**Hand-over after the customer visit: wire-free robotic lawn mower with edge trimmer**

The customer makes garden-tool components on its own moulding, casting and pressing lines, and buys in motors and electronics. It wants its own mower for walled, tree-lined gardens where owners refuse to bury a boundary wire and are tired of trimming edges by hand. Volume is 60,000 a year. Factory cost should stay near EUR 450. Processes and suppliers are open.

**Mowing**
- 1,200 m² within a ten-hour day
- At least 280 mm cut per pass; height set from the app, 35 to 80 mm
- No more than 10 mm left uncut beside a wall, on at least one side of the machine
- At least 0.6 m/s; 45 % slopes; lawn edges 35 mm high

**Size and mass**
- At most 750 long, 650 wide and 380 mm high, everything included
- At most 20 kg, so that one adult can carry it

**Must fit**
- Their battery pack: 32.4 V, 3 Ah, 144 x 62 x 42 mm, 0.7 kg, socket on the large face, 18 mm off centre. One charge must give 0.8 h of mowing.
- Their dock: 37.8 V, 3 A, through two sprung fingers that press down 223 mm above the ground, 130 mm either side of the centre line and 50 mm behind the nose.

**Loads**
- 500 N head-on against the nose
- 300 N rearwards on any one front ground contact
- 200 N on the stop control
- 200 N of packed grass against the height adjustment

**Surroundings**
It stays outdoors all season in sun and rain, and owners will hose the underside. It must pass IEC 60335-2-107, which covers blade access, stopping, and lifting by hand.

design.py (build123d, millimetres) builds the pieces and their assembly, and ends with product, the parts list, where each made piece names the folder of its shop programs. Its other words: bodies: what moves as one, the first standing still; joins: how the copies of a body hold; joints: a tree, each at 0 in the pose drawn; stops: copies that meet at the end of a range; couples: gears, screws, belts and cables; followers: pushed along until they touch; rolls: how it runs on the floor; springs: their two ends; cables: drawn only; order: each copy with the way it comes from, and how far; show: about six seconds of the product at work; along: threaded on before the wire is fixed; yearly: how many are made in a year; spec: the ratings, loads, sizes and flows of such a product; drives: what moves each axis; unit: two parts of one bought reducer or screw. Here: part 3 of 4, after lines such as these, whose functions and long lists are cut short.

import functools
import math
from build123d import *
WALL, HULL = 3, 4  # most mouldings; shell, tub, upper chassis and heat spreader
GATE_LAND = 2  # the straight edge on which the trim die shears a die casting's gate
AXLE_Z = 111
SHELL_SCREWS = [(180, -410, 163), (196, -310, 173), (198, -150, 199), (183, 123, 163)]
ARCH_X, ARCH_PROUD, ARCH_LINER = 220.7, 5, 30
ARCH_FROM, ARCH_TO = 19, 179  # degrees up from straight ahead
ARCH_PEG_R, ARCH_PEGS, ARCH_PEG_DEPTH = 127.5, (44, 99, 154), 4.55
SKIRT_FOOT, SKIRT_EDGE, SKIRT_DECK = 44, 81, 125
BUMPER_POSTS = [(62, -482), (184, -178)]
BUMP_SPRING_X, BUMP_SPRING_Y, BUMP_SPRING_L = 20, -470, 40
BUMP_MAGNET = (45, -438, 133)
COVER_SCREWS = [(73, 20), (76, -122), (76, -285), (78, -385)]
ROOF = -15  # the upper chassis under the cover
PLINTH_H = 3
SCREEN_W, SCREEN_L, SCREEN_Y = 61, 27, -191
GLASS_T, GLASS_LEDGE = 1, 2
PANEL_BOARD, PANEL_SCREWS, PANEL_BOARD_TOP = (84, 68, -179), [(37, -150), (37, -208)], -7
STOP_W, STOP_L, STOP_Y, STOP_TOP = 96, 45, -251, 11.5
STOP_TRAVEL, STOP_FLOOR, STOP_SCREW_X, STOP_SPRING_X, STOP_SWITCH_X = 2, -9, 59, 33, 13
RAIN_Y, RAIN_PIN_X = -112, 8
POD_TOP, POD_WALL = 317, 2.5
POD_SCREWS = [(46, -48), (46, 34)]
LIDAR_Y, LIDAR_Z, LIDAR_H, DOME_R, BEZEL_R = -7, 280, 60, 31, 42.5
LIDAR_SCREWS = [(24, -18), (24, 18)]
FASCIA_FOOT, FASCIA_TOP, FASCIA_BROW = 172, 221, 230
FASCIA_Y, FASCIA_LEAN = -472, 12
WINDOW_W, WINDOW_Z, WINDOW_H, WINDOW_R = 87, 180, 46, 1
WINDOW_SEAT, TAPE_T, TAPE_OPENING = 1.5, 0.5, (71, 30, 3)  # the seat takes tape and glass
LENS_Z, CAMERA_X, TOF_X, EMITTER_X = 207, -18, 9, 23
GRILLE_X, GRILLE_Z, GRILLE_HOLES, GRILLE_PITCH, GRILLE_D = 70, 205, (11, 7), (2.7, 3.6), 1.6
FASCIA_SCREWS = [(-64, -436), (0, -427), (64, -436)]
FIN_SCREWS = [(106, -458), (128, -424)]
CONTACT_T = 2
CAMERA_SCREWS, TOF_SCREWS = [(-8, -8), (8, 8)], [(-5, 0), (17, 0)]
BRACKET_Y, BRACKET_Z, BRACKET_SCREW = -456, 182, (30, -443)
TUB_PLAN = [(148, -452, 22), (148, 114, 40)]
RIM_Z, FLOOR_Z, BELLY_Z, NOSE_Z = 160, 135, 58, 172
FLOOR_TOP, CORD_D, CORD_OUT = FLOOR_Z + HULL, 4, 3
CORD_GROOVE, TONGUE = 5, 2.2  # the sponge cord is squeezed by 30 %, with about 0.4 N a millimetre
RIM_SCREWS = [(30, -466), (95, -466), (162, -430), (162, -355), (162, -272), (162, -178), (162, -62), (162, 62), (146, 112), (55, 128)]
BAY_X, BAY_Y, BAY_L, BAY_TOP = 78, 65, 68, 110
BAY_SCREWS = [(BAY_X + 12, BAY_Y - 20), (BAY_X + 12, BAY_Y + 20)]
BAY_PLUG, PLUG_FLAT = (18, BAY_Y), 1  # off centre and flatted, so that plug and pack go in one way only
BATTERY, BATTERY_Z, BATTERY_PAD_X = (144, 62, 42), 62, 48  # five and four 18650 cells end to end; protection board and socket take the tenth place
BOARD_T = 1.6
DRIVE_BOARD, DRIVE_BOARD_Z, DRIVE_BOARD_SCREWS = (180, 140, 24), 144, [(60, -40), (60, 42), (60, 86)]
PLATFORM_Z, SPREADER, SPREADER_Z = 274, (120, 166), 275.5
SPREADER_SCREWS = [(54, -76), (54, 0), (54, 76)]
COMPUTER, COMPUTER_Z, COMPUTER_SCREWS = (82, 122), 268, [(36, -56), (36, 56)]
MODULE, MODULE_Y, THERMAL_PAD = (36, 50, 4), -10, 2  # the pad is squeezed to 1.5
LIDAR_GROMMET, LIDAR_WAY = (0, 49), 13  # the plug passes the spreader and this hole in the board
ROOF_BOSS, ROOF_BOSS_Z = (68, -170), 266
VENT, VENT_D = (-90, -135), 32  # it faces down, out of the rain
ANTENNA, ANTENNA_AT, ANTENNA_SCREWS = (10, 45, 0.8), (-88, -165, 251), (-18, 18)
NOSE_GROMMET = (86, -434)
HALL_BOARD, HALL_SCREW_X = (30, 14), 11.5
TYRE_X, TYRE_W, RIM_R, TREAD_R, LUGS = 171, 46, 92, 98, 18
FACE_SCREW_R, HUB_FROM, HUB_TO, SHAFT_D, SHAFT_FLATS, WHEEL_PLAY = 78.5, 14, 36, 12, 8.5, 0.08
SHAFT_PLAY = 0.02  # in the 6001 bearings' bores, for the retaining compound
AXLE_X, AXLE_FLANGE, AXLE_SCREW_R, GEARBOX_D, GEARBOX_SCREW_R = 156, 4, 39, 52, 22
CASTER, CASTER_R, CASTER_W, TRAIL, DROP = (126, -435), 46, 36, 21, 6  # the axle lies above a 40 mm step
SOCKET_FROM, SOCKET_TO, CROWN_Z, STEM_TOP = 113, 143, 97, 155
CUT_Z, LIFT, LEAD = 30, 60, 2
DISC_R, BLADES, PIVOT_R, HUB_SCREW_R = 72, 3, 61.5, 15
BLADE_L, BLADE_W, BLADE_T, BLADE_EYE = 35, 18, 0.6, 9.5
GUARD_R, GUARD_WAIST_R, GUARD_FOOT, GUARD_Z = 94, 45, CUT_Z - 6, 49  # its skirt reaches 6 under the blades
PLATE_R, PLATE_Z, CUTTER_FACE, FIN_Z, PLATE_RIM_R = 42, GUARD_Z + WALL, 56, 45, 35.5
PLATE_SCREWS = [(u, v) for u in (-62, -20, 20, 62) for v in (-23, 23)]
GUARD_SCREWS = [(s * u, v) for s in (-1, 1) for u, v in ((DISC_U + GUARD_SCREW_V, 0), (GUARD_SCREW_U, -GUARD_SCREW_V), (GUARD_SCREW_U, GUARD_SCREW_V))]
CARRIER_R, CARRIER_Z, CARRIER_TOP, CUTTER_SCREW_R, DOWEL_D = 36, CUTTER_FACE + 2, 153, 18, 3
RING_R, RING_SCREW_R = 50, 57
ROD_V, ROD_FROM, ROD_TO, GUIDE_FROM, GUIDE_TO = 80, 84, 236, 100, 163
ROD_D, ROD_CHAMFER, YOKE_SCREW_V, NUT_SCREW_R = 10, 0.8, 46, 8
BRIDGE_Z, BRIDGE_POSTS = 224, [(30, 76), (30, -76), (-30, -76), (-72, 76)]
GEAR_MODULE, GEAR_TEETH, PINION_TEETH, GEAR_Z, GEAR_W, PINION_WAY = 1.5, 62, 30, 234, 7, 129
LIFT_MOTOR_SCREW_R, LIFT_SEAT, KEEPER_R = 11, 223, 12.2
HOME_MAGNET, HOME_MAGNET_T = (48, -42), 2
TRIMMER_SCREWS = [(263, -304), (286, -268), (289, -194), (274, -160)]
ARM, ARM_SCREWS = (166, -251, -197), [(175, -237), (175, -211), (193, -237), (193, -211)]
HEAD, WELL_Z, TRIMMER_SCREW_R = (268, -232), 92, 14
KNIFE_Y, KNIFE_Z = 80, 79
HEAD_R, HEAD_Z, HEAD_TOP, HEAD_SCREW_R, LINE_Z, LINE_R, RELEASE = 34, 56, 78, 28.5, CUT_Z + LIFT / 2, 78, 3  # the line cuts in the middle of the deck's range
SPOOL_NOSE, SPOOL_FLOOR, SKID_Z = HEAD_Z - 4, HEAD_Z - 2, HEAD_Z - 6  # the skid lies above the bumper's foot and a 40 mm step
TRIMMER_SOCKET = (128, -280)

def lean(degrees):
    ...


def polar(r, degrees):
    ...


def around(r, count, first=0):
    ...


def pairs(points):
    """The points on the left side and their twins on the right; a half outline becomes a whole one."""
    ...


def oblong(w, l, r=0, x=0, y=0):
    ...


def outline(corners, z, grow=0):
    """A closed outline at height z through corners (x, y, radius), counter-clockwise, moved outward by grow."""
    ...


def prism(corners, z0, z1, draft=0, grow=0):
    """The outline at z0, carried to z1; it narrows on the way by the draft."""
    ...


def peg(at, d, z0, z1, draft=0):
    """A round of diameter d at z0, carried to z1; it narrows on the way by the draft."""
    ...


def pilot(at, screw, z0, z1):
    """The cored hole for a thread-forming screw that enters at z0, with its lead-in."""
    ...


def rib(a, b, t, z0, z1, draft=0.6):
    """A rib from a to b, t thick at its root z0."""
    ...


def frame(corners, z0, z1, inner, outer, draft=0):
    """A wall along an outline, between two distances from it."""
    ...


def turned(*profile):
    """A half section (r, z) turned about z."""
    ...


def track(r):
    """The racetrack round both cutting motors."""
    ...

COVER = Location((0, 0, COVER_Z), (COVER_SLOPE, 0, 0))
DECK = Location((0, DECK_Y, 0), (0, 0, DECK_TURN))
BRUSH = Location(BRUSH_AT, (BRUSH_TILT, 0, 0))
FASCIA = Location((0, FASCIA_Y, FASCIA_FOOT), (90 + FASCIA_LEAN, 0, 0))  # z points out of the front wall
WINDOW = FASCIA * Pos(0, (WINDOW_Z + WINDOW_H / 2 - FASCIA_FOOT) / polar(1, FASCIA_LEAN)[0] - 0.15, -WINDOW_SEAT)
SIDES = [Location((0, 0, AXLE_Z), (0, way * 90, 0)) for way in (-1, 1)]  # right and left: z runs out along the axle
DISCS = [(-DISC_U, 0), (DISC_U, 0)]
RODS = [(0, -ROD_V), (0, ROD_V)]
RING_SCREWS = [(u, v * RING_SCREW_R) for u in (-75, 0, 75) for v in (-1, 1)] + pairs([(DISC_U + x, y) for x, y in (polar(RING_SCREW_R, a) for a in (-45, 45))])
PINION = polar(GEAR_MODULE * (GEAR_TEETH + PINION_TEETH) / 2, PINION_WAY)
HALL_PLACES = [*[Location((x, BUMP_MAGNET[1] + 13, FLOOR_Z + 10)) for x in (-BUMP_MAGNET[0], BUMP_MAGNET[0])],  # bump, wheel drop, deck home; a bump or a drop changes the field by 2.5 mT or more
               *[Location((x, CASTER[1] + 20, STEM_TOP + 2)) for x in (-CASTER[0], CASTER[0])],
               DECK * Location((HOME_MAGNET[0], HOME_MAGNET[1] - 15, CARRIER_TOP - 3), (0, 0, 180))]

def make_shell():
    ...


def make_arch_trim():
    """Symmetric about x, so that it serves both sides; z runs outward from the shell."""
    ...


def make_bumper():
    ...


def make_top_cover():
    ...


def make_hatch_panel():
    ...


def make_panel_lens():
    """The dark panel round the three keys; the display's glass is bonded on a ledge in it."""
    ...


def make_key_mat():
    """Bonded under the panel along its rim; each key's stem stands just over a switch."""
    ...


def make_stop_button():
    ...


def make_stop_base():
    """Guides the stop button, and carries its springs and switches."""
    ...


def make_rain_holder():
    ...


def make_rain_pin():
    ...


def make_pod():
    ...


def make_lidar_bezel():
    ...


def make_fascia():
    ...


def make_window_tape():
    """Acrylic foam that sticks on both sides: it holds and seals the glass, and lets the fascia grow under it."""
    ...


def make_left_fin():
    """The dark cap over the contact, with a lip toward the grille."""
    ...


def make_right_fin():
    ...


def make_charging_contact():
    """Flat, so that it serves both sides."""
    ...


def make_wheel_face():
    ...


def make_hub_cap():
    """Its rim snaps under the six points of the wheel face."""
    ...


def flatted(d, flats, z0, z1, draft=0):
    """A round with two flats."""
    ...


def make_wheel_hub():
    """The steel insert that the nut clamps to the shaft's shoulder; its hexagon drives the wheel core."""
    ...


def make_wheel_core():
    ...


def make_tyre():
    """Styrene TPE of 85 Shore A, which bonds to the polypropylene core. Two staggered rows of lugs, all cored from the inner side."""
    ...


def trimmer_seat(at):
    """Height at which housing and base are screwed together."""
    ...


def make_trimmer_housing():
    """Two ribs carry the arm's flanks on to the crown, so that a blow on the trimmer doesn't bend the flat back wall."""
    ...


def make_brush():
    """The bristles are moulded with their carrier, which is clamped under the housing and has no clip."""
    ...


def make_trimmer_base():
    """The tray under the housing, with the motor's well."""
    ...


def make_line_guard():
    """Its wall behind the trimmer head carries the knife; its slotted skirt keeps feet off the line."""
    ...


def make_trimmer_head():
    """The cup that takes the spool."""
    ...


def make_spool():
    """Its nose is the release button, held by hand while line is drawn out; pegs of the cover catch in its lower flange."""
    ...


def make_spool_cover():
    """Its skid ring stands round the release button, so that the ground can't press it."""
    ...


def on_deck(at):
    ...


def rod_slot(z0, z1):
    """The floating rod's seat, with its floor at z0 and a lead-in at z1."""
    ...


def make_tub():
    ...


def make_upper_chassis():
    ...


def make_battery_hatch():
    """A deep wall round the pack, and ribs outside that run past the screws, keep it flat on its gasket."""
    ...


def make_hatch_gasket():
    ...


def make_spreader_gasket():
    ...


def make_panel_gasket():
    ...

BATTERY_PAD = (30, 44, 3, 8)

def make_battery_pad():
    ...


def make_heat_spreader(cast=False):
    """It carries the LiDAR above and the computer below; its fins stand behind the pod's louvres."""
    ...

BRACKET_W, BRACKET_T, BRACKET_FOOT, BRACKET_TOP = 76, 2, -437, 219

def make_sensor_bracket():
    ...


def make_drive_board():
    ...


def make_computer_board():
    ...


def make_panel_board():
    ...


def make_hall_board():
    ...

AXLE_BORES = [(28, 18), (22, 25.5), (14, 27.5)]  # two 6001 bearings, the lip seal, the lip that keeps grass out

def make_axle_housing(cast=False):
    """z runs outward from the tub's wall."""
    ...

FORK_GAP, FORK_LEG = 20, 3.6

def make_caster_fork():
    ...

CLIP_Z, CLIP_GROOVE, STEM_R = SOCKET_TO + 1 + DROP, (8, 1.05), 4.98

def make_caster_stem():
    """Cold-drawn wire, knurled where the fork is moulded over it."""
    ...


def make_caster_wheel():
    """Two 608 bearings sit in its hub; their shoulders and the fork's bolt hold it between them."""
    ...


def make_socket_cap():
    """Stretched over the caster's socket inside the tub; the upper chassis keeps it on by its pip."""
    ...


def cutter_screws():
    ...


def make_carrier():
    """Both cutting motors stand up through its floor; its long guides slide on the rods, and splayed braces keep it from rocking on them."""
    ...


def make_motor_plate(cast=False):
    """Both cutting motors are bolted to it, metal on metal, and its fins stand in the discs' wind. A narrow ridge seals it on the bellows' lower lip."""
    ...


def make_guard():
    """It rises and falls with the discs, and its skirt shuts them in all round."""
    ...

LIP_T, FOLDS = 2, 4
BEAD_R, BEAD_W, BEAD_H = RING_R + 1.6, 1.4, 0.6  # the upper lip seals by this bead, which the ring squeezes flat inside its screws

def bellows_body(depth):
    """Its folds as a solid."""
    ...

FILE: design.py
def make_bellows():
    with BuildPart() as p:
        add([bellows_body(0), prism(track(RING_R - 9.5), CUTTER_FACE, CARRIER_Z - 1), prism(track(RING_SCREW_R + 6.5), FLOOR_Z - LIP_T, FLOOR_Z)])
        add(frame(track(BEAD_R), FLOOR_Z, FLOOR_Z + BEAD_H, -BEAD_W / 2, BEAD_W / 2, 30))
        add([bellows_body(1.7), prism(track(28), CARRIER_Z - 3, CARRIER_Z + 1), *[peg(at, 7.4, FLOOR_Z - 3, FLOOR_Z) for at in RING_SCREWS]], mode=Mode.SUBTRACT)
    return p.part


def make_bellows_ring():
    with BuildPart() as p:
        add(frame(track(RING_R), FLOOR_Z - 2, FLOOR_Z - 5, 0, 13.5))
        add([frame(track(RING_R), FLOOR_Z - 5, FLOOR_Z - 8, 11.5, 13.5), *[peg(at, 7, FLOOR_Z - 2, FLOOR_Z) for at in RING_SCREWS]])
        add([peg(at, 3.9, FLOOR_Z - 6, FLOOR_Z) for at in RING_SCREWS], mode=Mode.SUBTRACT)
    return p.part


YOKE_W, YOKE_L, YOKE_T = 26, 2 * YOKE_SCREW_V + 14, 3
YOKE_HOLES = [(0, 0, 8.6), *[(0, s * YOKE_SCREW_V, 3.9) for s in (-1, 1)], *[(0, s * NUT_SCREW_R, 3.3) for s in (-1, 1)]]


def make_yoke():
    """Lies across the carrier, on the lead screw's nut."""
    with BuildPart() as p:
        with BuildSketch():
            RectangleRounded(YOKE_W, YOKE_L, 4)
            for x, y, d in YOKE_HOLES:
                with Locations((x, y)):
                    Circle(d / 2, mode=Mode.SUBTRACT)
        extrude(amount=YOKE_T)
    return p.part


def make_guide_rod():
    with BuildPart() as p:
        Cylinder(ROD_D / 2, ROD_TO - ROD_FROM, align=(Align.CENTER, Align.CENTER, Align.MIN))
        chamfer(p.edges().filter_by(GeomType.CIRCLE), ROD_CHAMFER)
    return p.part

GEAR_SEAT, KEEPERS = LIFT_SEAT + 6, pairs([(KEEPER_R, 0)])


def make_bridge():
    """Holds the rods' upper ends, the lift motor and the lead screw's bearing, which two washers keep in its seat."""
    top, crest, foot = BRIDGE_Z + WALL, GEAR_Z - 1.2, LIFT_SEAT - WALL
    end = ROD_V + 13
    plan = [(39, -end, 9), (39, end, 9), (-81, end, 9), (-81, 52, 14), (-39, 10, 20), (-39, -end, 9)]
    ribs = [((0, 11), (0, ROD_V - 6)), ((0, -11), (0, 6 - ROD_V)), *[((x, 1 - end), (x, end - 1)) for x in (-19, 19)], *[((x, -68), (x, 68)) for x in (-26, 28)], ((-38, -45), (38, -45)), ((-26, 45), (38, 45))]
    with BuildPart() as p:
        add(prism(plan, BRIDGE_Z, top))
        add([frame(plan, top, crest, -2.2, 0, 1), *[peg(at, 16.2, top, ROD_TO + 2.5, 1) for at in RODS], *[rib(a, b, 2.2, top, crest) for a, b in ribs]])
        add([peg(at, d, z0, z1, 1) for at, d in [((0, 0), 25), *[(at, 6.6) for at in KEEPERS]] for z0, z1 in ((top, GEAR_SEAT), (BRIDGE_Z, foot))])
        add([peg((0, 0), 18.92, LIFT_SEAT, GEAR_SEAT).fuse(peg((0, 0), 19.8, GEAR_SEAT, GEAR_SEAT - 0.6, 33)), peg((0, 0), 15, foot, LIFT_SEAT), peg(PINION, 16.1, BRIDGE_Z, top),
             *[pilot(at, 2.9, GEAR_SEAT, foot + 2) for at in KEEPERS]], mode=Mode.SUBTRACT)
        add([peg(RODS[1], ROD_D + 0.15, ROD_TO, BRIDGE_Z, -0.55).fuse(peg(RODS[1], 11, BRIDGE_Z, BRIDGE_Z + 0.8, 30)), rod_slot(ROD_TO, BRIDGE_Z)], mode=Mode.SUBTRACT)
        add([peg(at, 4.6, BRIDGE_Z, top) for at in BRIDGE_POSTS] + [peg((PINION[0] + x, PINION[1] + y), 3.4, BRIDGE_Z, top) for x, y in around(LIFT_MOTOR_SCREW_R, 4, 45)], mode=Mode.SUBTRACT)
    return p.part


def spur(teeth, backlash=0.15):
    """Involute teeth at 20 degrees, the first one on x."""
    pitch = GEAR_MODULE * teeth / 2
    base, tip, root = pitch * math.cos(math.radians(20)), pitch + GEAR_MODULE, pitch - 1.25 * GEAR_MODULE
    involute = lambda r: math.degrees(math.tan(a := math.acos(min(1, base / r))) - a)
    half = lambda r: 90 / teeth - math.degrees(backlash / 2 / pitch) + involute(pitch) - involute(r)
    edges = []
    for k in range(teeth):
        up, down = ([polar(r, 360 * k / teeth + s * half(r)) for r in radii] for s, radii in ((-1, (root, pitch, tip)), (1, (tip, pitch, root))))
        edges += [Edge.make_three_point_arc(*up), Edge.make_line(up[-1], down[0]), Edge.make_three_point_arc(*down), Edge.make_line(down[-1], polar(root, 360 * (k + 1) / teeth - half(root)))]
    return Solid.extrude(Face(Wire(edges)), (0, 0, GEAR_W)), root


def make_lift_gear():
    wheel, root = spur(GEAR_TEETH)
    with BuildPart() as p:
        add([wheel, peg((0, 0), 10, GEAR_SEAT - GEAR_Z, 0, -0.6)])
        add(turned((5.2, GEAR_W), (5.4, 2.4), (root - 2.6, 2.4), (root - 2.4, GEAR_W)), mode=Mode.SUBTRACT)
        add([rib(polar(5, a), polar(root - 2, a), 1.8, 2, GEAR_W - 1) for a in range(0, 360, 60)])
        add(flatted(6.06, 5.06, GEAR_SEAT - GEAR_Z, GEAR_W), mode=Mode.SUBTRACT)
    return p.part


def dee(d, flat, z0, z1):
    """A round with one flat."""
    return peg((0, 0), d, z0, z1) & prism(oblong(2 * d, 2 * flat, y=-d / 2), z0, z1)


def make_lift_pinion():
    wheel, root = spur(PINION_TEETH)
    with BuildPart() as p:
        add([wheel, peg((0, 0), 11, 0, -4, 1)])
        add(turned((5.5, GEAR_W), (5.7, 2.4), (root - 2.6, 2.4), (root - 2.4, GEAR_W)), mode=Mode.SUBTRACT)
        add(dee(5.94, 5.44, -4, GEAR_W), mode=Mode.SUBTRACT)
    return p.part


DISC_Z, HUB_Z, HUB_TOP, KEY_W = 0.9, 3.9, 19, 2  # above the cut
INSERT_HOLE, INSERT_L = 5.6, 7


def make_disc_hub(cast=False):
    """Keyed to the motor's 8 mm shaft."""
    with BuildPart() as p:
        add(turned((0, 1.5), (6.85, 1.5), (6.95, HUB_Z), (21, HUB_Z), (21, HUB_Z + GATE_LAND), (20.7, HUB_Z + 6), (9.6, HUB_Z + 6), (8.6, HUB_Z + 7), (8.3, HUB_TOP), (0, HUB_TOP)))
        if cast:
            add(peg((0, 0), 7.4, 1.5, HUB_TOP, 2), mode=Mode.SUBTRACT)
        else:
            add([peg((0, 0), 8, 1.5, HUB_TOP), prism(oblong(5, KEY_W, 0, 2.5), 1.5, HUB_TOP), *[peg(at, 4, HUB_Z, HUB_Z + 6) for at in around(HUB_SCREW_R, 3, 60)]], mode=Mode.SUBTRACT)
    return p.part


def make_blade_disc():
    pivots = around(PIVOT_R, BLADES)
    with BuildPart() as p:
        add(turned((7.05, DISC_Z), (DISC_R - 2, DISC_Z), (DISC_R, DISC_Z + 2), (DISC_R + 0.1, 8), (DISC_R - 2.3, 8), (DISC_R - 2.5, HUB_Z), (7.05, HUB_Z)))
        add([frame(oblong(44, 44, 22), HUB_Z, 7.5, 0, 2, 1), *[rib(polar(23, a), polar(DISC_R - 1.5, a), 2, HUB_Z - 1, 7) for a in range(0, 360, 60)], *[peg(at, 11.6, HUB_Z, DISC_Z + INSERT_L, 1) for at in pivots]])
        add([*[peg(at, INSERT_HOLE, DISC_Z, DISC_Z + INSERT_L) for at in pivots], *[peg(at, 4.5, DISC_Z, HUB_Z) for at in around(HUB_SCREW_R, 3, 60)]], mode=Mode.SUBTRACT)
    return p.part


def make_blade_insert():
    """Melted in from above, so that the blade pulls it onto its flange."""
    r = INSERT_HOLE / 2 + 0.04
    with BuildPart() as p:
        add(turned((2, 0), (r - 0.3, 0), (r, 0.6), (r, INSERT_L), (4, INSERT_L), (4, INSERT_L + 1), (2, INSERT_L + 1)))
    return p.part


BLADE_HOLE, BLADE_BEVEL = 6.3, 20


def make_blade():
    """Both long edges are ground, so that it cuts either way round."""
    back = BLADE_T / lean(BLADE_BEVEL)
    with BuildPart() as p:
        with BuildSketch(Plane.YZ.offset(-BLADE_EYE)):
            Polygon((-BLADE_W / 2, 0), (BLADE_W / 2, 0), (BLADE_W / 2 - back, BLADE_T), (back - BLADE_W / 2, BLADE_T), align=None)
        extrude(amount=BLADE_L)
        Cylinder(BLADE_HOLE / 2, 2, mode=Mode.SUBTRACT)
    return p.part


BLADE_SCREW = [(0, -2.6), (4.2, -2.6), (5.3, -1.2), (5.3, -0.05), (3, -0.05), (3, DISC_Z)]  # head and shoulder


def make_blade_screw():
    with BuildPart() as p:
        add(turned(*BLADE_SCREW, (1.55, DISC_Z), (1.55, DISC_Z + 1), (2, DISC_Z + 1), (2, DISC_Z + 6), (0, DISC_Z + 6)))
        with BuildSketch(Plane.XY.offset(BLADE_SCREW[0][1])):
            RegularPolygon(1.5, 6, major_radius=False)
        extrude(amount=2, mode=Mode.SUBTRACT)
    return p.part


SPRINGS = {"bumper": (1.2, 11.2, 10, 47, BUMP_SPRING_L), "stop": (0.7, 9.4, 6, 25, STOP_TOP - 2 - STOP_FLOOR), "spool": (1.1, 16, 5, 31, HEAD_TOP - 2.5 - SPOOL_FLOOR)}  # wire, outside, coils, free, fitted


def coil(wire, outer, coils, free, fitted):
    with BuildPart() as p:
        add(turned((outer / 2 - wire, 0), (outer / 2, 0), (outer / 2, fitted), (outer / 2 - wire, fitted)))
    return p.part


def make_bumper_spring():
    return coil(*SPRINGS["bumper"])


def make_stop_spring():
    return coil(*SPRINGS["stop"])


def make_spool_spring():
    return coil(*SPRINGS["spool"])


# ---------------------------------------------------------------- Standard parts
def ring(bore, outside, z0, z1):
    with BuildPart() as p:
        add(turned((bore / 2, z0), (outside / 2, z0), (outside / 2, z1), (bore / 2, z1)))
    return p.part


HEADS = {"ISO7045": {2.5: (5, 2.1), 3: (5.6, 2.4), 4: (8, 3.1)}, "ISO7380": {4: (7.6, 2.2), 8: (14, 4.4)}, "ISO4762": {4: (7, 4)}}  # across, high


@functools.cache
def make_screw(standard):
    """A screw by its name, such as TAPPING 4.2x13 or ISO4762 M4x10."""
    kind, size = standard.split()
    d, length = map(float, size.strip("M").split("x"))
    (head, high), point = (HEADS[kind][d], 0.1 * d) if kind in HEADS else ((1.9 * d, 0.83 * d), 0.8 * d)
    side, top = {"ISO4762": (0.9, 0.45), "ISO7380": (0.3, 0.22)}.get(kind, (0.55, 0.31))
    with BuildPart() as p:
        add(turned((0, -length), (max(d / 2 - point, 0.1 * d), -length), (d / 2, point - length), (d / 2, 0), (head / 2, 0), (head / 2, side * high), (top * head, high), (0, high)))
        with BuildSketch(Plane.XY.offset(high)):
            if kind in ("ISO4762", "ISO7380"):
                RegularPolygon(0.8 * top * head, 6, major_radius=False)
            else:
                Rectangle(0.5 * head, 0.12 * head)
                Rectangle(0.12 * head, 0.5 * head)
        extrude(amount=-0.55 * high, mode=Mode.SUBTRACT)
    return p.part


def hexagon(bore, flats, high, collar=0):
    with BuildPart() as p:
        with BuildSketch():
            RegularPolygon(flats / 2, 6, major_radius=False)
        extrude(amount=high)
        if collar:
            add(peg((0, 0), 0.94 * flats, high, collar, 15))
        add(peg((0, 0), bore, 0, high + collar), mode=Mode.SUBTRACT)
    return p.part


def make_lock_nut(d):  # ISO 10511
    return hexagon(d, *{4: (7, 3.2, 5), 5: (8, 4.7, 6.2), 8: (13, 6.8, 9.2)}[d])


BEARINGS = {"6001": (12, 17.1, 28, 8), "608": (8, 12.5, 22, 7), "626": (6, 10.2, 19, 6)}  # bore, inner ring, outside, width


def make_inner_ring(number):
    bore, inner, _, width = BEARINGS[number]
    return ring(bore, inner, 0, width)


def make_outer_ring(number):
    _, inner, outside, width = BEARINGS[number]
    return ring(inner + 0.2, outside, 0, width)


def make_shaft_seal():
    """Its air side lies on z = 0."""
    with BuildPart() as p:
        add(turned((7.5, 0), (10.6, 0), (11, 0.7), (11, 6.3), (10.6, 7), (9.7, 7), (9.6, 2), (8.1, 2), (8.5, 6), (7.6, 6.6), (6, 5), (7.4, 2), (6, 0.7), (6, 0.3)))
    return p.part


def make_o_ring(bore):
    with BuildPart() as p:
        Torus((bore + 1.5) / 2, 0.75)
    return p.part


def make_bush():
    """The flange's underside lies on z = 0."""
    with BuildPart() as p:
        add(turned((5.05, -9), (5.6, -9), (6, -8.2), (6, 0), (9, 0), (9, 1), (5.35, 1), (5.05, 0.7)))
    return p.part


NOSE_CHARGE, NOSE_SENSOR = (2.2, -1, 2.5), (-1.9, -1, 3)  # a cable's place in its grommet, and its diameter
SPEAKER_WIRES, STOP_WIRES, RAIN_WIRES = [(s * 1.3, 2.6, 1.2) for s in (-1, 1)], [(-1.8, s * 1.5, 1.6) for s in (-1, 1)], [(1.8, s * 1.5, 1.2) for s in (-1, 1)]
GROMMET_HOLES = {"Roof grommet": STOP_WIRES + RAIN_WIRES, "Left grommet": [NOSE_CHARGE, NOSE_SENSOR], "Lidar grommet": [(0, 0, 3.5)],
                 "Right grommet": [(-x, y, d) for x, y, d in (NOSE_CHARGE, NOSE_SENSOR)] + SPEAKER_WIRES}


def make_grommet(name):
    """Each cable has a hole of its own, which grips it, and is laid into it through a slit, so that its plug stays on."""
    with BuildPart() as p:
        add(turned((0, -HULL - 2), (5.6, -HULL - 2), (6.8, -HULL), (6, -HULL), (6, 0), (8, 0), (7.4, 2), (0, 2)))
        add([peg((x, y), d, -HULL - 2, 2) for x, y, d in GROMMET_HOLES[name]], mode=Mode.SUBTRACT)
    return p.part


def make_vent_plug():
    """Its head lies under z = 0, with the membrane in it."""
    r = VENT_D / 2
    with BuildPart() as p:
        add(turned((0, -11), (r + 1, -11), (r + 2.5, -9.5), (r + 2.5, 0), (r, 0), (r, 9.5), (r - 0.5, 10), (r - 3, 10), (r - 3, -8), (0, -8)))
    return p.part


def make_magnet():
    with BuildPart() as p:
        Cylinder(4, 3, align=(Align.CENTER, Align.CENTER, Align.MIN))
        chamfer(p.edges().filter_by(GeomType.CIRCLE), 0.2)
    return p.part


def make_e_clip(groove):  # DIN 6799
    outside, t = {4: (9, 0.7), 8: (16, 1)}[groove]
    with BuildPart() as p:
        add(ring(groove, outside, 0, t))
        add(prism([(0, -0.41 * groove), (outside, -0.48 * groove), (outside, 0.48 * groove), (0, 0.41 * groove)], 0, t), mode=Mode.SUBTRACT)
    return p.part


def make_key():  # to DIN 6885 A, standing along z
    with BuildPart() as p:
        with BuildSketch(Plane.YZ):
            SlotOverall(KEY_L, KEY_W, rotation=90)
        extrude(amount=KEY_W)
    return p.part


def make_seal_cord():
    path = outline(pairs(TUB_PLAN), RIM_Z - (CORD_GROOVE + TONGUE) / 2, CORD_OUT)
    with BuildPart() as p:
        with BuildSketch(Plane(path @ 0, z_dir=path % 0)):
            Circle(CORD_D / 2)
        sweep(path=path)
    return p.part


# ---------------------------------------------------------------- Motors and other bought units
GEARMOTOR_L, CUTTER_L, TRIMMER_L, LIFT_MOTOR_L, KEY_L = 115, 58, 50, 77, 8
SHAFT_SEAT, SHAFT_END = TYRE_X + HUB_FROM - AXLE_X, TYRE_X + HUB_TO - AXLE_X
TRIMMER_SHAFT_END, KEY_AT = HEAD_TOP - 2.45, (2.85, 0, HUB_TOP - 1 - KEY_L / 2)
SCREW_FROM, NUT_FLANGE = 134, 3.5
MOTOR_SCREWS = {"drive": (around(GEARBOX_SCREW_R, 4), 4, -8), "cutter": (around(CUTTER_SCREW_R, 4, 45), 4, 8),  # places, thread, depth from the face
                "trimmer": (around(TRIMMER_SCREW_R, 3, 30), 3, 6), "lift": (around(LIFT_MOTOR_SCREW_R, 4, 45), 3, -5)}


DOWELS = {"cutter": (CUTTER_SCREW_R, 0), "trimmer": (0, TRIMMER_SCREW_R)}  # they clock the motors on their seats


def dowel(name, at, z):
    return peg((at[0] + DOWELS[name][0], at[1] + DOWELS[name][1]), DOWEL_D, z, z + 2.5, 3)


def motor_case(name, *profile):
    """Its flange's face lies on z = 0."""
    places, d, depth = MOTOR_SCREWS[name]
    with BuildPart() as p:
        add(turned(*profile))
        add([peg(at, d, 0, depth) for at in places], mode=Mode.SUBTRACT)
        if name in DOWELS:
            add(peg(DOWELS[name], DOWEL_D + 0.2, 0, 3), mode=Mode.SUBTRACT)
    return p.part


def make_drive_motor():
    """Its pilot holds the axle bearings' outer rings."""
    r = GEARBOX_D / 2
    return motor_case("drive", (0, -15), (6.1, -15), (6.1, 0), (11.5, 0), (11.5, 2), (13.6, 2), (13.98, 1.6), (13.98, 0), (r - 0.5, 0), (r, -0.5), (r, -52), (r - 1.5, -53), (r - 1.5, 14 - GEARMOTOR_L),
                      (r - 2.5, 13 - GEARMOTOR_L), (r - 2.5, 2 - GEARMOTOR_L), (r - 4.5, -GEARMOTOR_L), (0, -GEARMOTOR_L))


def make_drive_shaft():
    """It slides into the bearings, f7, and is bonded in them. A 20 degree cone leads it into them and the seal's lip; the edges of its flats are rounded."""
    r, end = (SHAFT_D - SHAFT_PLAY) / 2, SHAFT_END - 0.5
    with BuildPart() as p:
        add(turned((0, -14.8), (r, -14.8), (r, end - 2.5), (r - 2.5 * lean(20), end), (4, end), (4, SHAFT_END + 12.3), (3.3, SHAFT_END + 13), (0, SHAFT_END + 13)))
        add([prism(oblong(SHAFT_D, 4, y=s * (SHAFT_FLATS / 2 + 2)), SHAFT_SEAT, end) for s in (-1, 1)], mode=Mode.SUBTRACT)
    return p.part


def make_cutter_motor():
    return motor_case("cutter", (0, 15), (5.1, 15), (5.1, -WALL), (10.5, -WALL), (11, 0.5 - WALL), (11, 0), (25.5, 0), (26, 0.5), (26, 12), (25, 13), (25, CUTTER_L - 10), (26, CUTTER_L - 9),
                      (26, CUTTER_L - 2), (24, CUTTER_L), (0, CUTTER_L))


def make_cutter_shaft():
    """Its heights count from the cut, as the disc's do."""
    face = CUTTER_FACE - CUT_Z
    with BuildPart() as p:
        add(turned((0, 10.5), (2, 10.5), (2, 1.7), (3.6, 1.7), (3.99, 2.1), (3.99, HUB_TOP), (5, HUB_TOP), (5, face + 14.8), (0, face + 14.8)))
        add(Location(KEY_AT) * make_key(), mode=Mode.SUBTRACT)
    return p.part


def make_trimmer_motor():
    return motor_case("trimmer", (0, 12), (4.1, 12), (4.1, -2 * WALL), (8.5, -2 * WALL), (8.97, 0.5 - 2 * WALL), (8.97, 0), (20.5, 0), (21, 0.5), (21, TRIMMER_L - 2), (19, TRIMMER_L), (0, TRIMMER_L))


def make_trimmer_shaft():
    """The head seats on its collar, and the washer lands on its end."""
    end = TRIMMER_SHAFT_END
    with BuildPart() as p:
        add([peg((0, 0), 8, HEAD_TOP + 7, WELL_Z + WALL + 11.8), peg((0, 0), 14, HEAD_TOP + 7, HEAD_TOP + 9.5), flatted(8, 6.5, end, HEAD_TOP + 7)])
        add(peg((0, 0), 4, end, end + 9), mode=Mode.SUBTRACT)
    return p.part


def make_trimmer_line():
    """The winding on the spool, and its free end."""
    with BuildPart() as p:
        add(ring(22, 38, HEAD_Z + 2.3, HEAD_Z + 11.7))
        fillet(p.edges().filter_by(GeomType.CIRCLE), 0.8)
        add(Solid.make_cylinder(0.8, LINE_R - 18, Plane((18, 0, LINE_Z), z_dir=(1, 0, 0))))
    return p.part


def make_lift_motor():
    return motor_case("lift", (0, -5), (3.1, -5), (3.1, 2), (8, 2), (8, 0), (13.6, 0), (14, -0.4), (14, -27), (13.8, -27.2), (13.8, -65), (12.5, -65), (12.5, -LIFT_MOTOR_L), (0, -LIFT_MOTOR_L))


PINION_CLIP_Z = GEAR_Z + GEAR_W + 0.2


def make_lift_motor_shaft():
    groove = PINION_CLIP_Z - BRIDGE_Z
    with BuildPart() as p:
        add([peg((0, 0), 6, -4.8, GEAR_Z - 4 - BRIDGE_Z), dee(6, 5.5, 0, 20)])
        add(ring(4, 7, groove, groove + 0.75), mode=Mode.SUBTRACT)
    return p.part


def make_lead_screw():
    journal, seat, end = LIFT_SEAT, GEAR_SEAT, GEAR_Z + 15
    with BuildPart() as p:
        add(turned((0, SCREW_FROM), (3, SCREW_FROM), (3.95, SCREW_FROM + 1), (3.95, journal), (3, journal), (3, seat), (2.5, seat), (2.5, end), (0, end)))
        add(flatted(6, 5, seat, GEAR_Z + GEAR_W - 0.5))
    return p.part


def make_lead_nut():
    """Its flange's face lies on z = 0."""
    with BuildPart() as p:
        add(turned((4, 0), (11, 0), (11, -NUT_FLANGE), (5.1, -NUT_FLANGE), (5.1, -15), (4, -15)))
        add([peg((0, s * NUT_SCREW_R), 3, 0, -NUT_FLANGE) for s in (-1, 1)], mode=Mode.SUBTRACT)
    return p.part


def block(w, l, h, r):
    with BuildPart() as p:
        with BuildSketch():
            RectangleRounded(w, l, r)
        extrude(amount=h)
    return p.part


def make_battery():
    with BuildPart() as p:
        add(block(*BATTERY, 7))
        chamfer(p.edges().group_by(Axis.Z)[-1], 1.5)
        add(Pos(BAY_PLUG[0], 0) * dee(10.2, 10.2 - PLUG_FLAT, BATTERY[2], BATTERY[2] - 8.5), mode=Mode.SUBTRACT)  # its socket
    return p.part


def make_battery_plug():
    """Its flange lies on z = 0, on the bay's roof; the pack is pushed onto its nose."""
    with BuildPart() as p:
        add(turned((0, 8), (6.5, 8), (6.5, 2.5), (8.5, 2.5), (8.5, 0), (6, 0), (6, -9), (5, -9), (5, -16), (4, -17.5), (0, -17.5)))
        add([prism(oblong(12, 4, y=r - PLUG_FLAT + 2), z0, -18) for r, z0 in ((6, 0), (5, -9))], mode=Mode.SUBTRACT)
    return p.part


LIDAR_BASE = 24


def make_lidar_base():
    with BuildPart() as p:
        add(block(65, 65, LIDAR_BASE, 5))
        add([peg((0, 0), 10.2, LIDAR_BASE, LIDAR_BASE - 8), *[peg(at, 3, 0, 7) for at in pairs(LIDAR_SCREWS)]], mode=Mode.SUBTRACT)
    return p.part


def make_lidar_dome():
    with BuildPart() as p:
        with BuildSketch(Plane.XZ):
            for r, mode in ((DOME_R, Mode.ADD), (DOME_R - 1.5, Mode.SUBTRACT)):
                with BuildLine():
                    Polyline((0, LIDAR_H - DOME_R + r), (0, LIDAR_BASE), (r, LIDAR_BASE), (r, LIDAR_H - DOME_R))
                    CenterArc((0, LIDAR_H - DOME_R), r, 0, 90)
                make_face(mode=mode)
        revolve(axis=Axis.Z)
    return p.part


def make_lidar_rotor():
    """The spinning mirror."""
    with BuildPart() as p:
        add([peg((0, 0), 10, LIDAR_BASE - 7.9, LIDAR_BASE + 1), peg((0, 0), 36, LIDAR_BASE + 0.2, LIDAR_BASE + 24)])
        split(bisect_by=Plane((0, 0, LIDAR_BASE + 20), z_dir=(0, -1, 1.4)), keep=Keep.BOTTOM)
    return p.part


def make_camera():
    """Its back lies on z = 0; it looks along z."""
    with BuildPart() as p:
        add([block(22, 22, 10, 2), turned((0, 10), (9.5, 10), (9.5, 18), (7, 18.5), (6.6, 17.6), (4, 19.4), (0, 20))])
        add([peg(at, 2.5, 0, 6) for at in CAMERA_SCREWS], mode=Mode.SUBTRACT)
    return p.part


def make_depth_sensor():
    with BuildPart() as p:
        add([prism(oblong(30, 14, 2, 6), 0, 12), turned((0, 12), (5, 12), (5, 19.5), (3.6, 19.7), (3.3, 19), (0, 20.2)), peg((EMITTER_X - TOF_X, 0), 5, 12, 20)])
        add([peg(at, 2.5, 0, 6) for at in TOF_SCREWS], mode=Mode.SUBTRACT)
    return p.part


def make_window():
    return block(WINDOW_W, WINDOW_H, WINDOW_SEAT - TAPE_T, WINDOW_R)


def make_speaker():
    """Its rim lies on z = 0."""
    with BuildPart() as p:
        add(turned((0, -1.6), (5, -2), (12, -0.5), (12, 0), (14, 0), (14, -1.1), (11.4, -3.1), (6.8, -3.1), (6.8, -5), (0, -5)))
    return p.part


def make_display():
    return block(SCREEN_W, SCREEN_L, PLINTH_H - 1.8 - PANEL_BOARD_TOP, 0.3)


def make_display_glass():
    return block(SCREEN_W, SCREEN_L, GLASS_T, 0.3)


def make_antenna():
    with BuildPart() as p:
        add(block(*ANTENNA, 1))
        with Locations(*[(0, y) for y in ANTENNA_SCREWS]):
            Hole(1.3)
    return p.part


def make_stop_switch():
    with BuildPart() as p:
        add(block(13, 6, 7, 0.5))
        add(peg((0, 0), 2.5, 7, 7 - 2 - STOP_TRAVEL), mode=Mode.SUBTRACT)
    return p.part


def make_stop_plunger():
    with BuildPart() as p:
        add(peg((0, 0), 2.4, 5, 11))
    return p.part


def make_trimmer_socket():
    """Its flange lies on z = 0, inside the tub."""
    with BuildPart() as p:
        add(turned((0, 10), (6.5, 10), (6.5, 2.5), (8.5, 2.5), (8.5, 0), (6, 0), (6, -15), (0, -15)))
    return p.part


def make_trimmer_plug():
    with BuildPart() as p:
        add([turned((6, -7), (7.5, -7), (7.5, -18), (6, -19), (6, -30), (0, -30), (0, -15), (6, -15)), Solid.make_cone(5.5, 4, 24, Plane((0, 0, -24.3), z_dir=(1, 0, 0)))])
    return p.part


# ---------------------------------------------------------------- Where the pieces sit; right comes before left
def over(at, z, turn=0):
    return Location((at[0], at[1], z), (0, 0, turn))


def beneath(at, z):
    """Upside down: a screw that goes in from below."""
    return Location((at[0], at[1], z), (180, 0, 0))


O = (0, 0)
AXLES = [side * over(O, AXLE_X) for side in SIDES]
WHEELS = [side * over(O, TYRE_X, 90) for side in SIDES]
ARCH_MIDDLE = polar(1, (ARCH_FROM + ARCH_TO) / 2)
ARCHES = [Location(Plane((s * ARCH_X, 0, AXLE_Z), x_dir=(0, -ARCH_MIDDLE[0], ARCH_MIDDLE[1]), z_dir=(s, 0, 0))) for s in (-1, 1)]
ARCH_SCREWS = [polar(ARCH_PEG_R, a - (ARCH_FROM + ARCH_TO) / 2) for a in ARCH_PEGS]
CASTERS = [over((s * CASTER[0], CASTER[1]), 0) for s in (-1, 1)]
CASTER_AXLES = [place * Location((0, TRAIL, CASTER_R), (0, 90, 0)) for place in CASTERS]
CASTER_BEARINGS = [axle * over(O, z) for axle in CASTER_AXLES for z in (1 - CASTER_W / 2, CASTER_W / 2 - 8)]
AXLE_BEARINGS = [axle * over(O, z) for axle in AXLES for z in (10, 2)]
SPINDLES = [DECK * over(at, CUT_Z, turn) for at, turn in zip(DISCS, (0, 180))]
PIVOTS = [spindle * Rot(0, 0, 360 * k / BLADES) * Pos(PIVOT_R, 0) for spindle in SPINDLES for k in range(BLADES)]
LIFT_MOTOR, PINION_TURN = DECK * over(PINION, BRIDGE_Z), PINION_WAY + 180 + 180 / PINION_TEETH
TRIMMER = over(HEAD, 0)
KNIFE = TRIMMER * Location(Plane((0, KNIFE_Y, KNIFE_Z), x_dir=(0, 0, -1), z_dir=(0, -1, 0)))
STOP, RAIN, LIDAR = COVER * Pos(0, STOP_Y), COVER * Pos(0, RAIN_Y), Pos(0, LIDAR_Y, LIDAR_Z)
STOP_SWITCHES = [STOP * Pos(s * STOP_SWITCH_X, 0, STOP_FLOOR) for s in (-1, 1)]
CAMERA, DEPTH_SENSOR = (Location((x, BRACKET_Y, LENS_Z), (90, 0, 0)) for x in (CAMERA_X, TOF_X))
SOCKET = over(TRIMMER_SOCKET, FLOOR_TOP, 25)
BATTERY_PLUG = over(BAY_PLUG, BAY_TOP + HULL)
BONDED_SEAL = "bonded seal 4.5 x 7 x 1, stainless with an NBR lip"
WASHERS = {  # as sold, bore, outside, thickness, places
    "Wheel washer": ("large or penny washer ISO7093 M8, 24 x 2, stainless", 8.4, 24, 2, [wheel * over(O, HUB_TO) for wheel in WHEELS]),
    "Gear washer": ("ISO7089 M5", 5.3, 10, 1, [DECK * over(O, GEAR_Z + GEAR_W)]),
    "Arch washer": ("large or penny washer ISO7093 M3, 9 x 0.8, stainless", 3.2, 9, 0.8, [arch * beneath(at, -ARCH_PEG_DEPTH) for arch in ARCHES for at in ARCH_SCREWS]),
    "Hub washer": ("large or penny washer ISO7093 M4, 12 x 1, stainless", 4.3, 12, 1, [*[spindle * beneath(O, 1.5) for spindle in SPINDLES], beneath(HEAD, HEAD_TOP - 2.5)]),
    "Keeper washer": ("large or penny washer ISO7093 M3, 9 x 0.8, stainless", 3.2, 9, 0.8, [DECK * over(at, GEAR_SEAT) for at in KEEPERS]),
    "Gearbox washer": (BONDED_SEAL, 4.5, 7, 1, [axle * over(at, AXLE_FLANGE) for axle in AXLES for at in MOTOR_SCREWS["drive"][0]]),
    "Plate washer": (BONDED_SEAL, 4.5, 7, 1, [DECK * beneath(at, PLATE_Z) for at in PLATE_SCREWS]),
    "Guard washer": ("large or penny washer ISO7093 M4, 12 x 1, stainless", 4.3, 12, 1, [DECK * beneath(at, GUARD_Z) for at in GUARD_SCREWS]),
    "Cover washer": (BONDED_SEAL, 4.5, 7, 1, [COVER * beneath(at, ROOF - HULL) for at in pairs(COVER_SCREWS)]),
    "Lidar washer": ("bonded seal 4.1 x 7.2 x 1, stainless with an NBR lip", 4.1, 7.2, 1, [LIDAR * beneath(at, SPREADER_Z - LIDAR_Z) for at in pairs(LIDAR_SCREWS)]),
    "Bumper washer": ("large or penny washer M4, 16 x 1.2, stainless", 4.3, 16, 1.2, [beneath(at, SKIRT_DECK - WALL - 0.3) for at in pairs(BUMPER_POSTS)])}


def on_washers(name):
    return [place * over(O, WASHERS[name][3]) for place in WASHERS[name][4]]


SCREWS = {
    "Rim screw": ("TAPPING 4.2x13", [beneath(at, RIM_Z - WALL) for at in pairs(RIM_SCREWS)]),
    "Shell screw": ("TAPPING 4.2x13", [beneath(at, at[2] - WALL) for at in pairs(SHELL_SCREWS)]),
    "Axle screw": ("TAPPING 4.2x13", [axle * over(at, AXLE_FLANGE) for axle in AXLES for at in around(AXLE_SCREW_R, 4, 45)]),
    "Fascia screw": ("TAPPING 4.2x13", [over(at, FASCIA_FOOT + WALL) for at in FASCIA_SCREWS]),
    "Hatch screw": ("TAPPING 4.2x13", [beneath(at, BELLY_Z - 1.5 - WALL) for at in pairs(BAY_SCREWS)]),
    "Bumper screw": ("TAPPING 4.2x13", on_washers("Bumper washer")),
    "Arm screw": ("TAPPING 4.2x13", [beneath(at, RIM_Z - WALL - 2.6) for at in ARM_SCREWS]),
    "Bridge screw": ("TAPPING 4.2x13", [DECK * over(at, BRIDGE_Z + WALL) for at in BRIDGE_POSTS]),
    "Cover screw": ("TAPPING 3.5x13", on_washers("Cover washer")),
    "Plate screw": ("TAPPING 3.5x13", on_washers("Plate washer")),
    "Spreader screw": ("TAPPING 3.5x13", [over(at, SPREADER_Z + HULL) for at in pairs(SPREADER_SCREWS)]),
    "Ring screw": ("TAPPING 3.5x13", [DECK * beneath(at, FLOOR_Z - 5) for at in RING_SCREWS]),
    "Trimmer screw": ("TAPPING 3.5x13", [beneath(at, trimmer_seat(at) - WALL) for at in TRIMMER_SCREWS]),
    "Yoke screw": ("TAPPING 3.5x13", [DECK * over((0, s * YOKE_SCREW_V), CARRIER_TOP + YOKE_T) for s in (-1, 1)]),
    "Pod screw": ("TAPPING 2.9x9.5", [COVER * beneath(at, -WALL) for at in pairs(POD_SCREWS)]),
    "Face screw": ("TAPPING 2.9x9.5", [wheel * beneath(at, TYRE_W - 2.6) for wheel in WHEELS for at in around(FACE_SCREW_R, 3, 30)]),
    "Fin screw": ("TAPPING 2.9x13", [over(at, FASCIA_TOP + CONTACT_T + 2.5) for at in pairs(FIN_SCREWS)]),
    "Bracket screw": ("TAPPING 2.9x9.5", [over(at, BRACKET_Z + BRACKET_T) for at in pairs([BRACKET_SCREW])]),
    "Board screw": ("TAPPING 2.9x9.5", [over(at, DRIVE_BOARD_Z + BOARD_T) for at in pairs(DRIVE_BOARD_SCREWS)]),
    "Spool screw": ("TAPPING 2.9x9.5", [TRIMMER * beneath(at, HEAD_Z - 2.5) for at in around(HEAD_SCREW_R, 3, 60)]),
    "Stop screw": ("TAPPING 2.9x9.5", [STOP * beneath((s * STOP_SCREW_X, 0), STOP_FLOOR - 2.5) for s in (-1, 1)]),
    "Arch screw": ("TAPPING 2.9x6.5", on_washers("Arch washer")),
    "Keeper screw": ("TAPPING 2.9x6.5", on_washers("Keeper washer")),
    "Panel screw": ("TAPPING 2.2x6.5", [COVER * beneath(at, PANEL_BOARD_TOP - BOARD_T) for at in pairs(PANEL_SCREWS)]),
    "Hall screw": ("TAPPING 2.2x6.5", [place * over((s * HALL_SCREW_X, 0), BOARD_T) for place in HALL_PLACES for s in (-1, 1)]),
    "Antenna screw": ("TAPPING 2.2x6.5", [Pos(*ANTENNA_AT) * beneath((0, y), -ANTENNA[2]) for y in ANTENNA_SCREWS]),
    "Magnet screw": ("TAPPING 2.2x6.5", [DECK * over(HOME_MAGNET, CARRIER_TOP)]),
    "Gearbox screw": ("ISO4762 M4x10", on_washers("Gearbox washer")),
    "Cutter screw": ("ISO4762 M4x10", [DECK * beneath(at, PLATE_Z) for at in cutter_screws()]),
    "Guard screw": ("ISO7380 M4x8", on_washers("Guard washer")),
    "Disc screw": ("ISO7380 M4x8", [spindle * beneath(at, DISC_Z) for spindle in SPINDLES for at in around(HUB_SCREW_R, 3, 60)]),
    "Hub screw": ("ISO7380 M4x8", on_washers("Hub washer")),
    "Caster bolt": ("ISO7380 M8x60", [axle * beneath(O, -FORK_GAP - FORK_LEG - 0.05) for axle in CASTER_AXLES]),
    "Knife screw": ("ISO7045 M4x12", [KNIFE * over(O, BLADE_T)]),
    "Trimmer motor screw": ("ISO7045 M3x10", [TRIMMER * beneath(at, WELL_Z - WALL) for at in MOTOR_SCREWS["trimmer"][0]]),
    "Lidar screw": ("ISO7045 M3x10", on_washers("Lidar washer")),
    "Computer screw": ("ISO7045 M3x8", [beneath(at, COMPUTER_Z - BOARD_T) for at in pairs(COMPUTER_SCREWS)]),
    "Lift motor screw": ("ISO7045 M3x6", [LIFT_MOTOR * over(at, WALL) for at in MOTOR_SCREWS["lift"][0]]),
    "Nut screw": ("ISO7045 M3x6", [DECK * over((0, s * NUT_SCREW_R), CARRIER_TOP + YOKE_T) for s in (-1, 1)]),

    "Sensor screw": ("ISO7045 M2.5x6", [place * beneath(at, -BRACKET_T) for place, holes in ((CAMERA, CAMERA_SCREWS), (DEPTH_SENSOR, TOF_SCREWS)) for at in holes])}


def washers(name):
    _, bore, outside, thickness, places = WASHERS[name]
    return [(place, ring(bore, outside, 0, thickness)) for place in places]


def screws(name):
    standard, places = SCREWS[name]
    return [(place, make_screw(standard)) for place in places]


if __name__ == "__main__":
    arch_trim, contact, rain_pin, hall_board, battery_pad = make_arch_trim(), make_charging_contact(), make_rain_pin(), make_hall_board(), make_battery_pad()
    wheel_core, tyre, wheel_face, hub_cap, axle_housing = make_wheel_core(), make_tyre(), make_wheel_face(), make_hub_cap(), make_axle_housing()
    fork, stem, caster_wheel, socket_cap, rod = make_caster_fork(), make_caster_stem(), make_caster_wheel(), make_socket_cap(), make_guide_rod()
    disc_hub, blade_disc, blade, blade_screw = make_disc_hub(), make_blade_disc(), make_blade(), make_blade_screw()
    bush, magnet, wheel_hub = make_bush(), make_magnet(), make_wheel_hub()
    assembly = Compound(children=[
        Location() * make_tub(),  # Tub-1
        Location() * make_upper_chassis(),  # Upper chassis-1
        Location() * make_seal_cord(),  # Seal cord-1
        Location() * make_shell(),  # Shell-1
        *[arch * arch_trim for arch in ARCHES],  # Arch trim
        Location() * make_bumper(),  # Bumper-1
        *[Location((s * BUMP_SPRING_X, BUMP_SPRING_Y, SKIRT_DECK - WALL / 2), (-90, 0, 0)) * make_bumper_spring() for s in (-1, 1)],  # Bumper spring
        *[over(at, BUMP_MAGNET[2] - 3) * magnet for at in pairs([BUMP_MAGNET])],  # Bumper magnet
        COVER * make_top_cover(),  # Top cover-1
        COVER * make_hatch_panel(),  # Hatch panel-1
        COVER * make_panel_lens(),  # Panel lens-1
        COVER * make_key_mat(),  # Key mat-1
        COVER * Pos(0, PANEL_BOARD[2], PANEL_BOARD_TOP - BOARD_T) * make_panel_board(),  # Panel board-1
        COVER * Pos(0, SCREEN_Y, PANEL_BOARD_TOP) * make_display(),  # Display-1
        COVER * Pos(0, SCREEN_Y, PLINTH_H + 0.5 - GLASS_T) * make_display_glass(),  # Display glass-1
        COVER * Pos(0, PANEL_BOARD[2], ROOF - 1.5) * make_panel_gasket(),  # Panel gasket-1
        STOP * make_stop_button(),  # Stop button-1
        STOP * make_stop_base(),  # Stop base-1
        *[STOP * Pos(s * STOP_SPRING_X, 0, STOP_FLOOR) * make_stop_spring() for s in (-1, 1)],  # Stop spring
        *[place * make_stop_switch() for place in STOP_SWITCHES],  # Stop switch
        *[place * make_stop_plunger() for place in STOP_SWITCHES],  # Stop plunger
        RAIN * make_rain_holder(),  # Rain holder-1
        *[RAIN * Pos(s * RAIN_PIN_X, 0, 1.2) * rain_pin for s in (-1, 1)],  # Rain pin
        COVER * make_pod(),  # Pod-1
        Pos(0, LIDAR_Y, POD_TOP) * make_lidar_bezel(),  # Lidar bezel-1
        LIDAR * make_lidar_base(),  # Lidar base-1
        LIDAR * make_lidar_dome(),  # Lidar dome-1
        LIDAR * make_lidar_rotor(),  # Lidar rotor-1
        Location() * make_heat_spreader(),  # Heat spreader-1
        Pos(0, 0, PLATFORM_Z - 0.45) * make_spreader_gasket(),  # Spreader gasket-1
        Pos(0, 0, COMPUTER_Z - BOARD_T) * make_computer_board(),  # Computer board-1
        Pos(0, MODULE_Y, COMPUTER_Z) * block(*MODULE, 1),  # Compute module-1
        Pos(0, MODULE_Y, COMPUTER_Z + MODULE[2]) * block(MODULE[0] - 4, MODULE[1] - 6, THERMAL_PAD, 2),  # Thermal pad-1
        Location() * make_fascia(),  # Fascia-1
        WINDOW * make_window_tape(),  # Window tape-1
        WINDOW * Pos(0, 0, TAPE_T) * make_window(),  # Window-1
        FASCIA * Pos(-GRILLE_X, GRILLE_Z + 1 - FASCIA_FOOT, -WALL * polar(1, FASCIA_LEAN)[0]) * make_speaker(),  # Speaker-1
        Location() * make_sensor_bracket(),  # Sensor bracket-1
        CAMERA * make_camera(),  # Camera-1
        DEPTH_SENSOR * make_depth_sensor(),  # Depth sensor-1
        Location((0, 0, FASCIA_TOP + CONTACT_T), (0, 180, 0)) * contact,  # Charging contact-1
        Pos(0, 0, FASCIA_TOP) * contact,  # Charging contact-2
        Location() * make_right_fin(),  # Right fin-1
        Location() * make_left_fin(),  # Left fin-1
        Pos(0, DRIVE_BOARD[2], DRIVE_BOARD_Z) * make_drive_board(),  # Drive board-1
        *[place * hall_board for place in HALL_PLACES],  # Hall board
        Pos(0, BAY_Y, BATTERY_Z) * make_battery(),  # Battery-1
        *[Pos(s * BATTERY_PAD_X, BAY_Y, BAY_TOP + 1 - BATTERY_PAD[3]) * battery_pad for s in (-1, 1)],  # Battery pad
        Location() * make_battery_hatch(),  # Battery hatch-1
        Pos(0, BAY_Y, BELLY_Z - 1.95) * make_hatch_gasket(),  # Hatch gasket-1
        BATTERY_PLUG * make_battery_plug(),  # Battery plug-1
        BATTERY_PLUG * beneath(O, -HULL) * hexagon(12, 15, 3),  # Plug nut-1
        over(ROOF_BOSS, ROOF_BOSS_Z) * make_grommet("Roof grommet"),  # Roof grommet-1
        over(NOSE_GROMMET, NOSE_Z) * make_grommet("Left grommet"),  # Left grommet-1
        over((-NOSE_GROMMET[0], NOSE_GROMMET[1]), NOSE_Z) * make_grommet("Right grommet"),  # Right grommet-1
        over(LIDAR_GROMMET, SPREADER_Z + HULL) * make_grommet("Lidar grommet"),  # Lidar grommet-1
        over(VENT, FLOOR_Z) * make_vent_plug(),  # Vent plug-1
        over(VENT, FLOOR_TOP) * hexagon(VENT_D, 36, 5),  # Vent nut-1
        Pos(*ANTENNA_AT) * beneath(O, 0) * make_antenna(),  # Antenna-1
        *[axle * axle_housing for axle in AXLES],  # Axle housing
        *[axle * over(O, 0.57) * make_o_ring(58) for axle in AXLES],  # Axle O-ring
        *[axle * beneath(O, AXLE_BORES[1][1]) * make_shaft_seal() for axle in AXLES],  # Shaft seal
        *[place * make_outer_ring("6001") for place in AXLE_BEARINGS],  # Axle bearing outer
        *[place * make_inner_ring("6001") for place in AXLE_BEARINGS],  # Axle bearing inner
        *[axle * make_drive_motor() for axle in AXLES],  # Drive motor
        *[axle * Rot(0, 0, 90) * make_drive_shaft() for axle in AXLES],  # Drive shaft
        *[wheel * wheel_hub for wheel in WHEELS],  # Wheel hub
        *[wheel * wheel_core for wheel in WHEELS],  # Wheel core
        *[wheel * tyre for wheel in WHEELS],  # Tyre
        *[wheel * wheel_face for wheel in WHEELS],  # Wheel face
        *[wheel * hub_cap for wheel in WHEELS],  # Hub cap
        *[place * make_lock_nut(8) for place in on_washers("Wheel washer")],  # Wheel nut
        *[place * end * bush for place in CASTERS for end in (beneath(O, SOCKET_FROM), over(O, SOCKET_TO))],  # Caster bush
        *[place * fork for place in CASTERS],  # Caster fork
        *[place * stem for place in CASTERS],  # Caster stem
        *[place * over(O, CLIP_Z) * make_e_clip(8) for place in CASTERS],  # Stem clip
        *[place * over(O, STEM_TOP) * magnet for place in CASTERS],  # Stem magnet
        *[place * socket_cap for place in CASTERS],  # Socket cap
        *[axle * caster_wheel for axle in CASTER_AXLES],  # Caster wheel
        *[place * make_outer_ring("608") for place in CASTER_BEARINGS],  # Caster bearing outer
        *[place * make_inner_ring("608") for place in CASTER_BEARINGS],  # Caster bearing inner
        *[axle * ring(8.2, 12, 8 - CASTER_W / 2, CASTER_W / 2 - 8) for axle in CASTER_AXLES],  # Middle spacer
        *[axle * over(O, z) * ring(8.2, 12, 0, 3) for axle in CASTER_AXLES for z in (-FORK_GAP, FORK_GAP - 3)],  # Side spacer
        *[axle * over(O, FORK_GAP + FORK_LEG + 0.05) * make_lock_nut(8) for axle in CASTER_AXLES],  # Caster nut
        *[DECK * over(at, ROD_FROM) * rod for at in RODS],  # Guide rod
        DECK * make_carrier(),  # Carrier-1
        *[DECK * end * bush for at in RODS for end in (beneath(at, GUIDE_FROM), over(at, GUIDE_TO))],  # Carrier bush
        DECK * over(HOME_MAGNET, CARRIER_TOP - HOME_MAGNET_T) * ring(2.4, 8, 0, HOME_MAGNET_T),  # Home magnet-1
        DECK * over(O, CARRIER_TOP) * make_yoke(),  # Yoke-1
        DECK * over(O, CARRIER_TOP) * make_lead_nut(),  # Lead nut-1
        DECK * Rot(0, 0, PINION_WAY) * make_lead_screw(),  # Lead screw-1
        DECK * make_bridge(),  # Bridge-1
        DECK * over(O, LIFT_SEAT) * make_outer_ring("626"),  # Lift bearing outer-1
        DECK * over(O, LIFT_SEAT) * make_inner_ring("626"),  # Lift bearing inner-1
        DECK * over(O, GEAR_Z, PINION_WAY) * make_lift_gear(),  # Lift gear-1
        on_washers("Gear washer")[0] * make_lock_nut(5),  # Gear nut-1
        LIFT_MOTOR * make_lift_motor(),  # Lift motor-1
        LIFT_MOTOR * Rot(0, 0, PINION_TURN) * make_lift_motor_shaft(),  # Lift motor shaft-1
        DECK * over(PINION, GEAR_Z, PINION_TURN) * make_lift_pinion(),  # Lift pinion-1
        over(on_deck(PINION), PINION_CLIP_Z) * make_e_clip(4),  # Pinion clip-1
        DECK * make_bellows(),  # Bellows-1
        DECK * make_bellows_ring(),  # Bellows ring-1
        DECK * make_motor_plate(),  # Motor plate-1
        DECK * make_guard(),  # Guard-1
        *[DECK * over(at, CUTTER_FACE) * make_cutter_motor() for at in DISCS],  # Cutter motor
        *[DECK * over(at, CUTTER_FACE - 0.57) * make_o_ring(44) for at in DISCS],  # Cutter O-ring
        *[spindle * make_cutter_shaft() for spindle in SPINDLES],  # Cutter shaft
        *[spindle * Location(KEY_AT) * make_key() for spindle in SPINDLES],  # Key
        *[spindle * disc_hub for spindle in SPINDLES],  # Disc hub
        *[spindle * blade_disc for spindle in SPINDLES],  # Blade disc
        *[pivot * over(O, DISC_Z) * make_blade_insert() for pivot in PIVOTS],  # Blade insert
        *[pivot * blade for pivot in PIVOTS],  # Blade
        *[pivot * blade_screw for pivot in PIVOTS],  # Blade screw
        Location() * make_trimmer_housing(),  # Trimmer housing-1
        Location() * make_trimmer_base(),  # Trimmer base-1
        BRUSH * make_brush(),  # Brush-1
        TRIMMER * make_line_guard(),  # Line guard-1
        KNIFE * blade,  # Line knife-1
        KNIFE * beneath(O, -4.95) * make_lock_nut(4),  # Knife nut-1
        over(HEAD, WELL_Z + WALL) * make_trimmer_motor(),  # Trimmer motor-1
        TRIMMER * make_trimmer_shaft(),  # Trimmer shaft-1
        TRIMMER * make_trimmer_head(),  # Trimmer head-1
        TRIMMER * make_spool(),  # Spool-1
        TRIMMER * make_trimmer_line(),  # Trimmer line-1
        over(HEAD, SPOOL_FLOOR) * make_spool_spring(),  # Spool spring-1
        TRIMMER * make_spool_cover(),  # Spool cover-1
        SOCKET * make_trimmer_socket(),  # Trimmer socket-1
        SOCKET * beneath(O, -HULL) * hexagon(12, 15, 3),  # Socket nut-1
        SOCKET * make_trimmer_plug(),  # Trimmer plug-1
        *[place * washer for place, washer in washers("Wheel washer")],  # Wheel washer
        *[place * washer for place, washer in washers("Gear washer")],  # Gear washer
        *[place * washer for place, washer in washers("Arch washer")],  # Arch washer
        *[place * washer for place, washer in washers("Hub washer")],  # Hub washer
        *[place * washer for place, washer in washers("Keeper washer")],  # Keeper washer
        *[place * washer for place, washer in washers("Gearbox washer")],  # Gearbox washer
        *[place * washer for place, washer in washers("Plate washer")],  # Plate washer
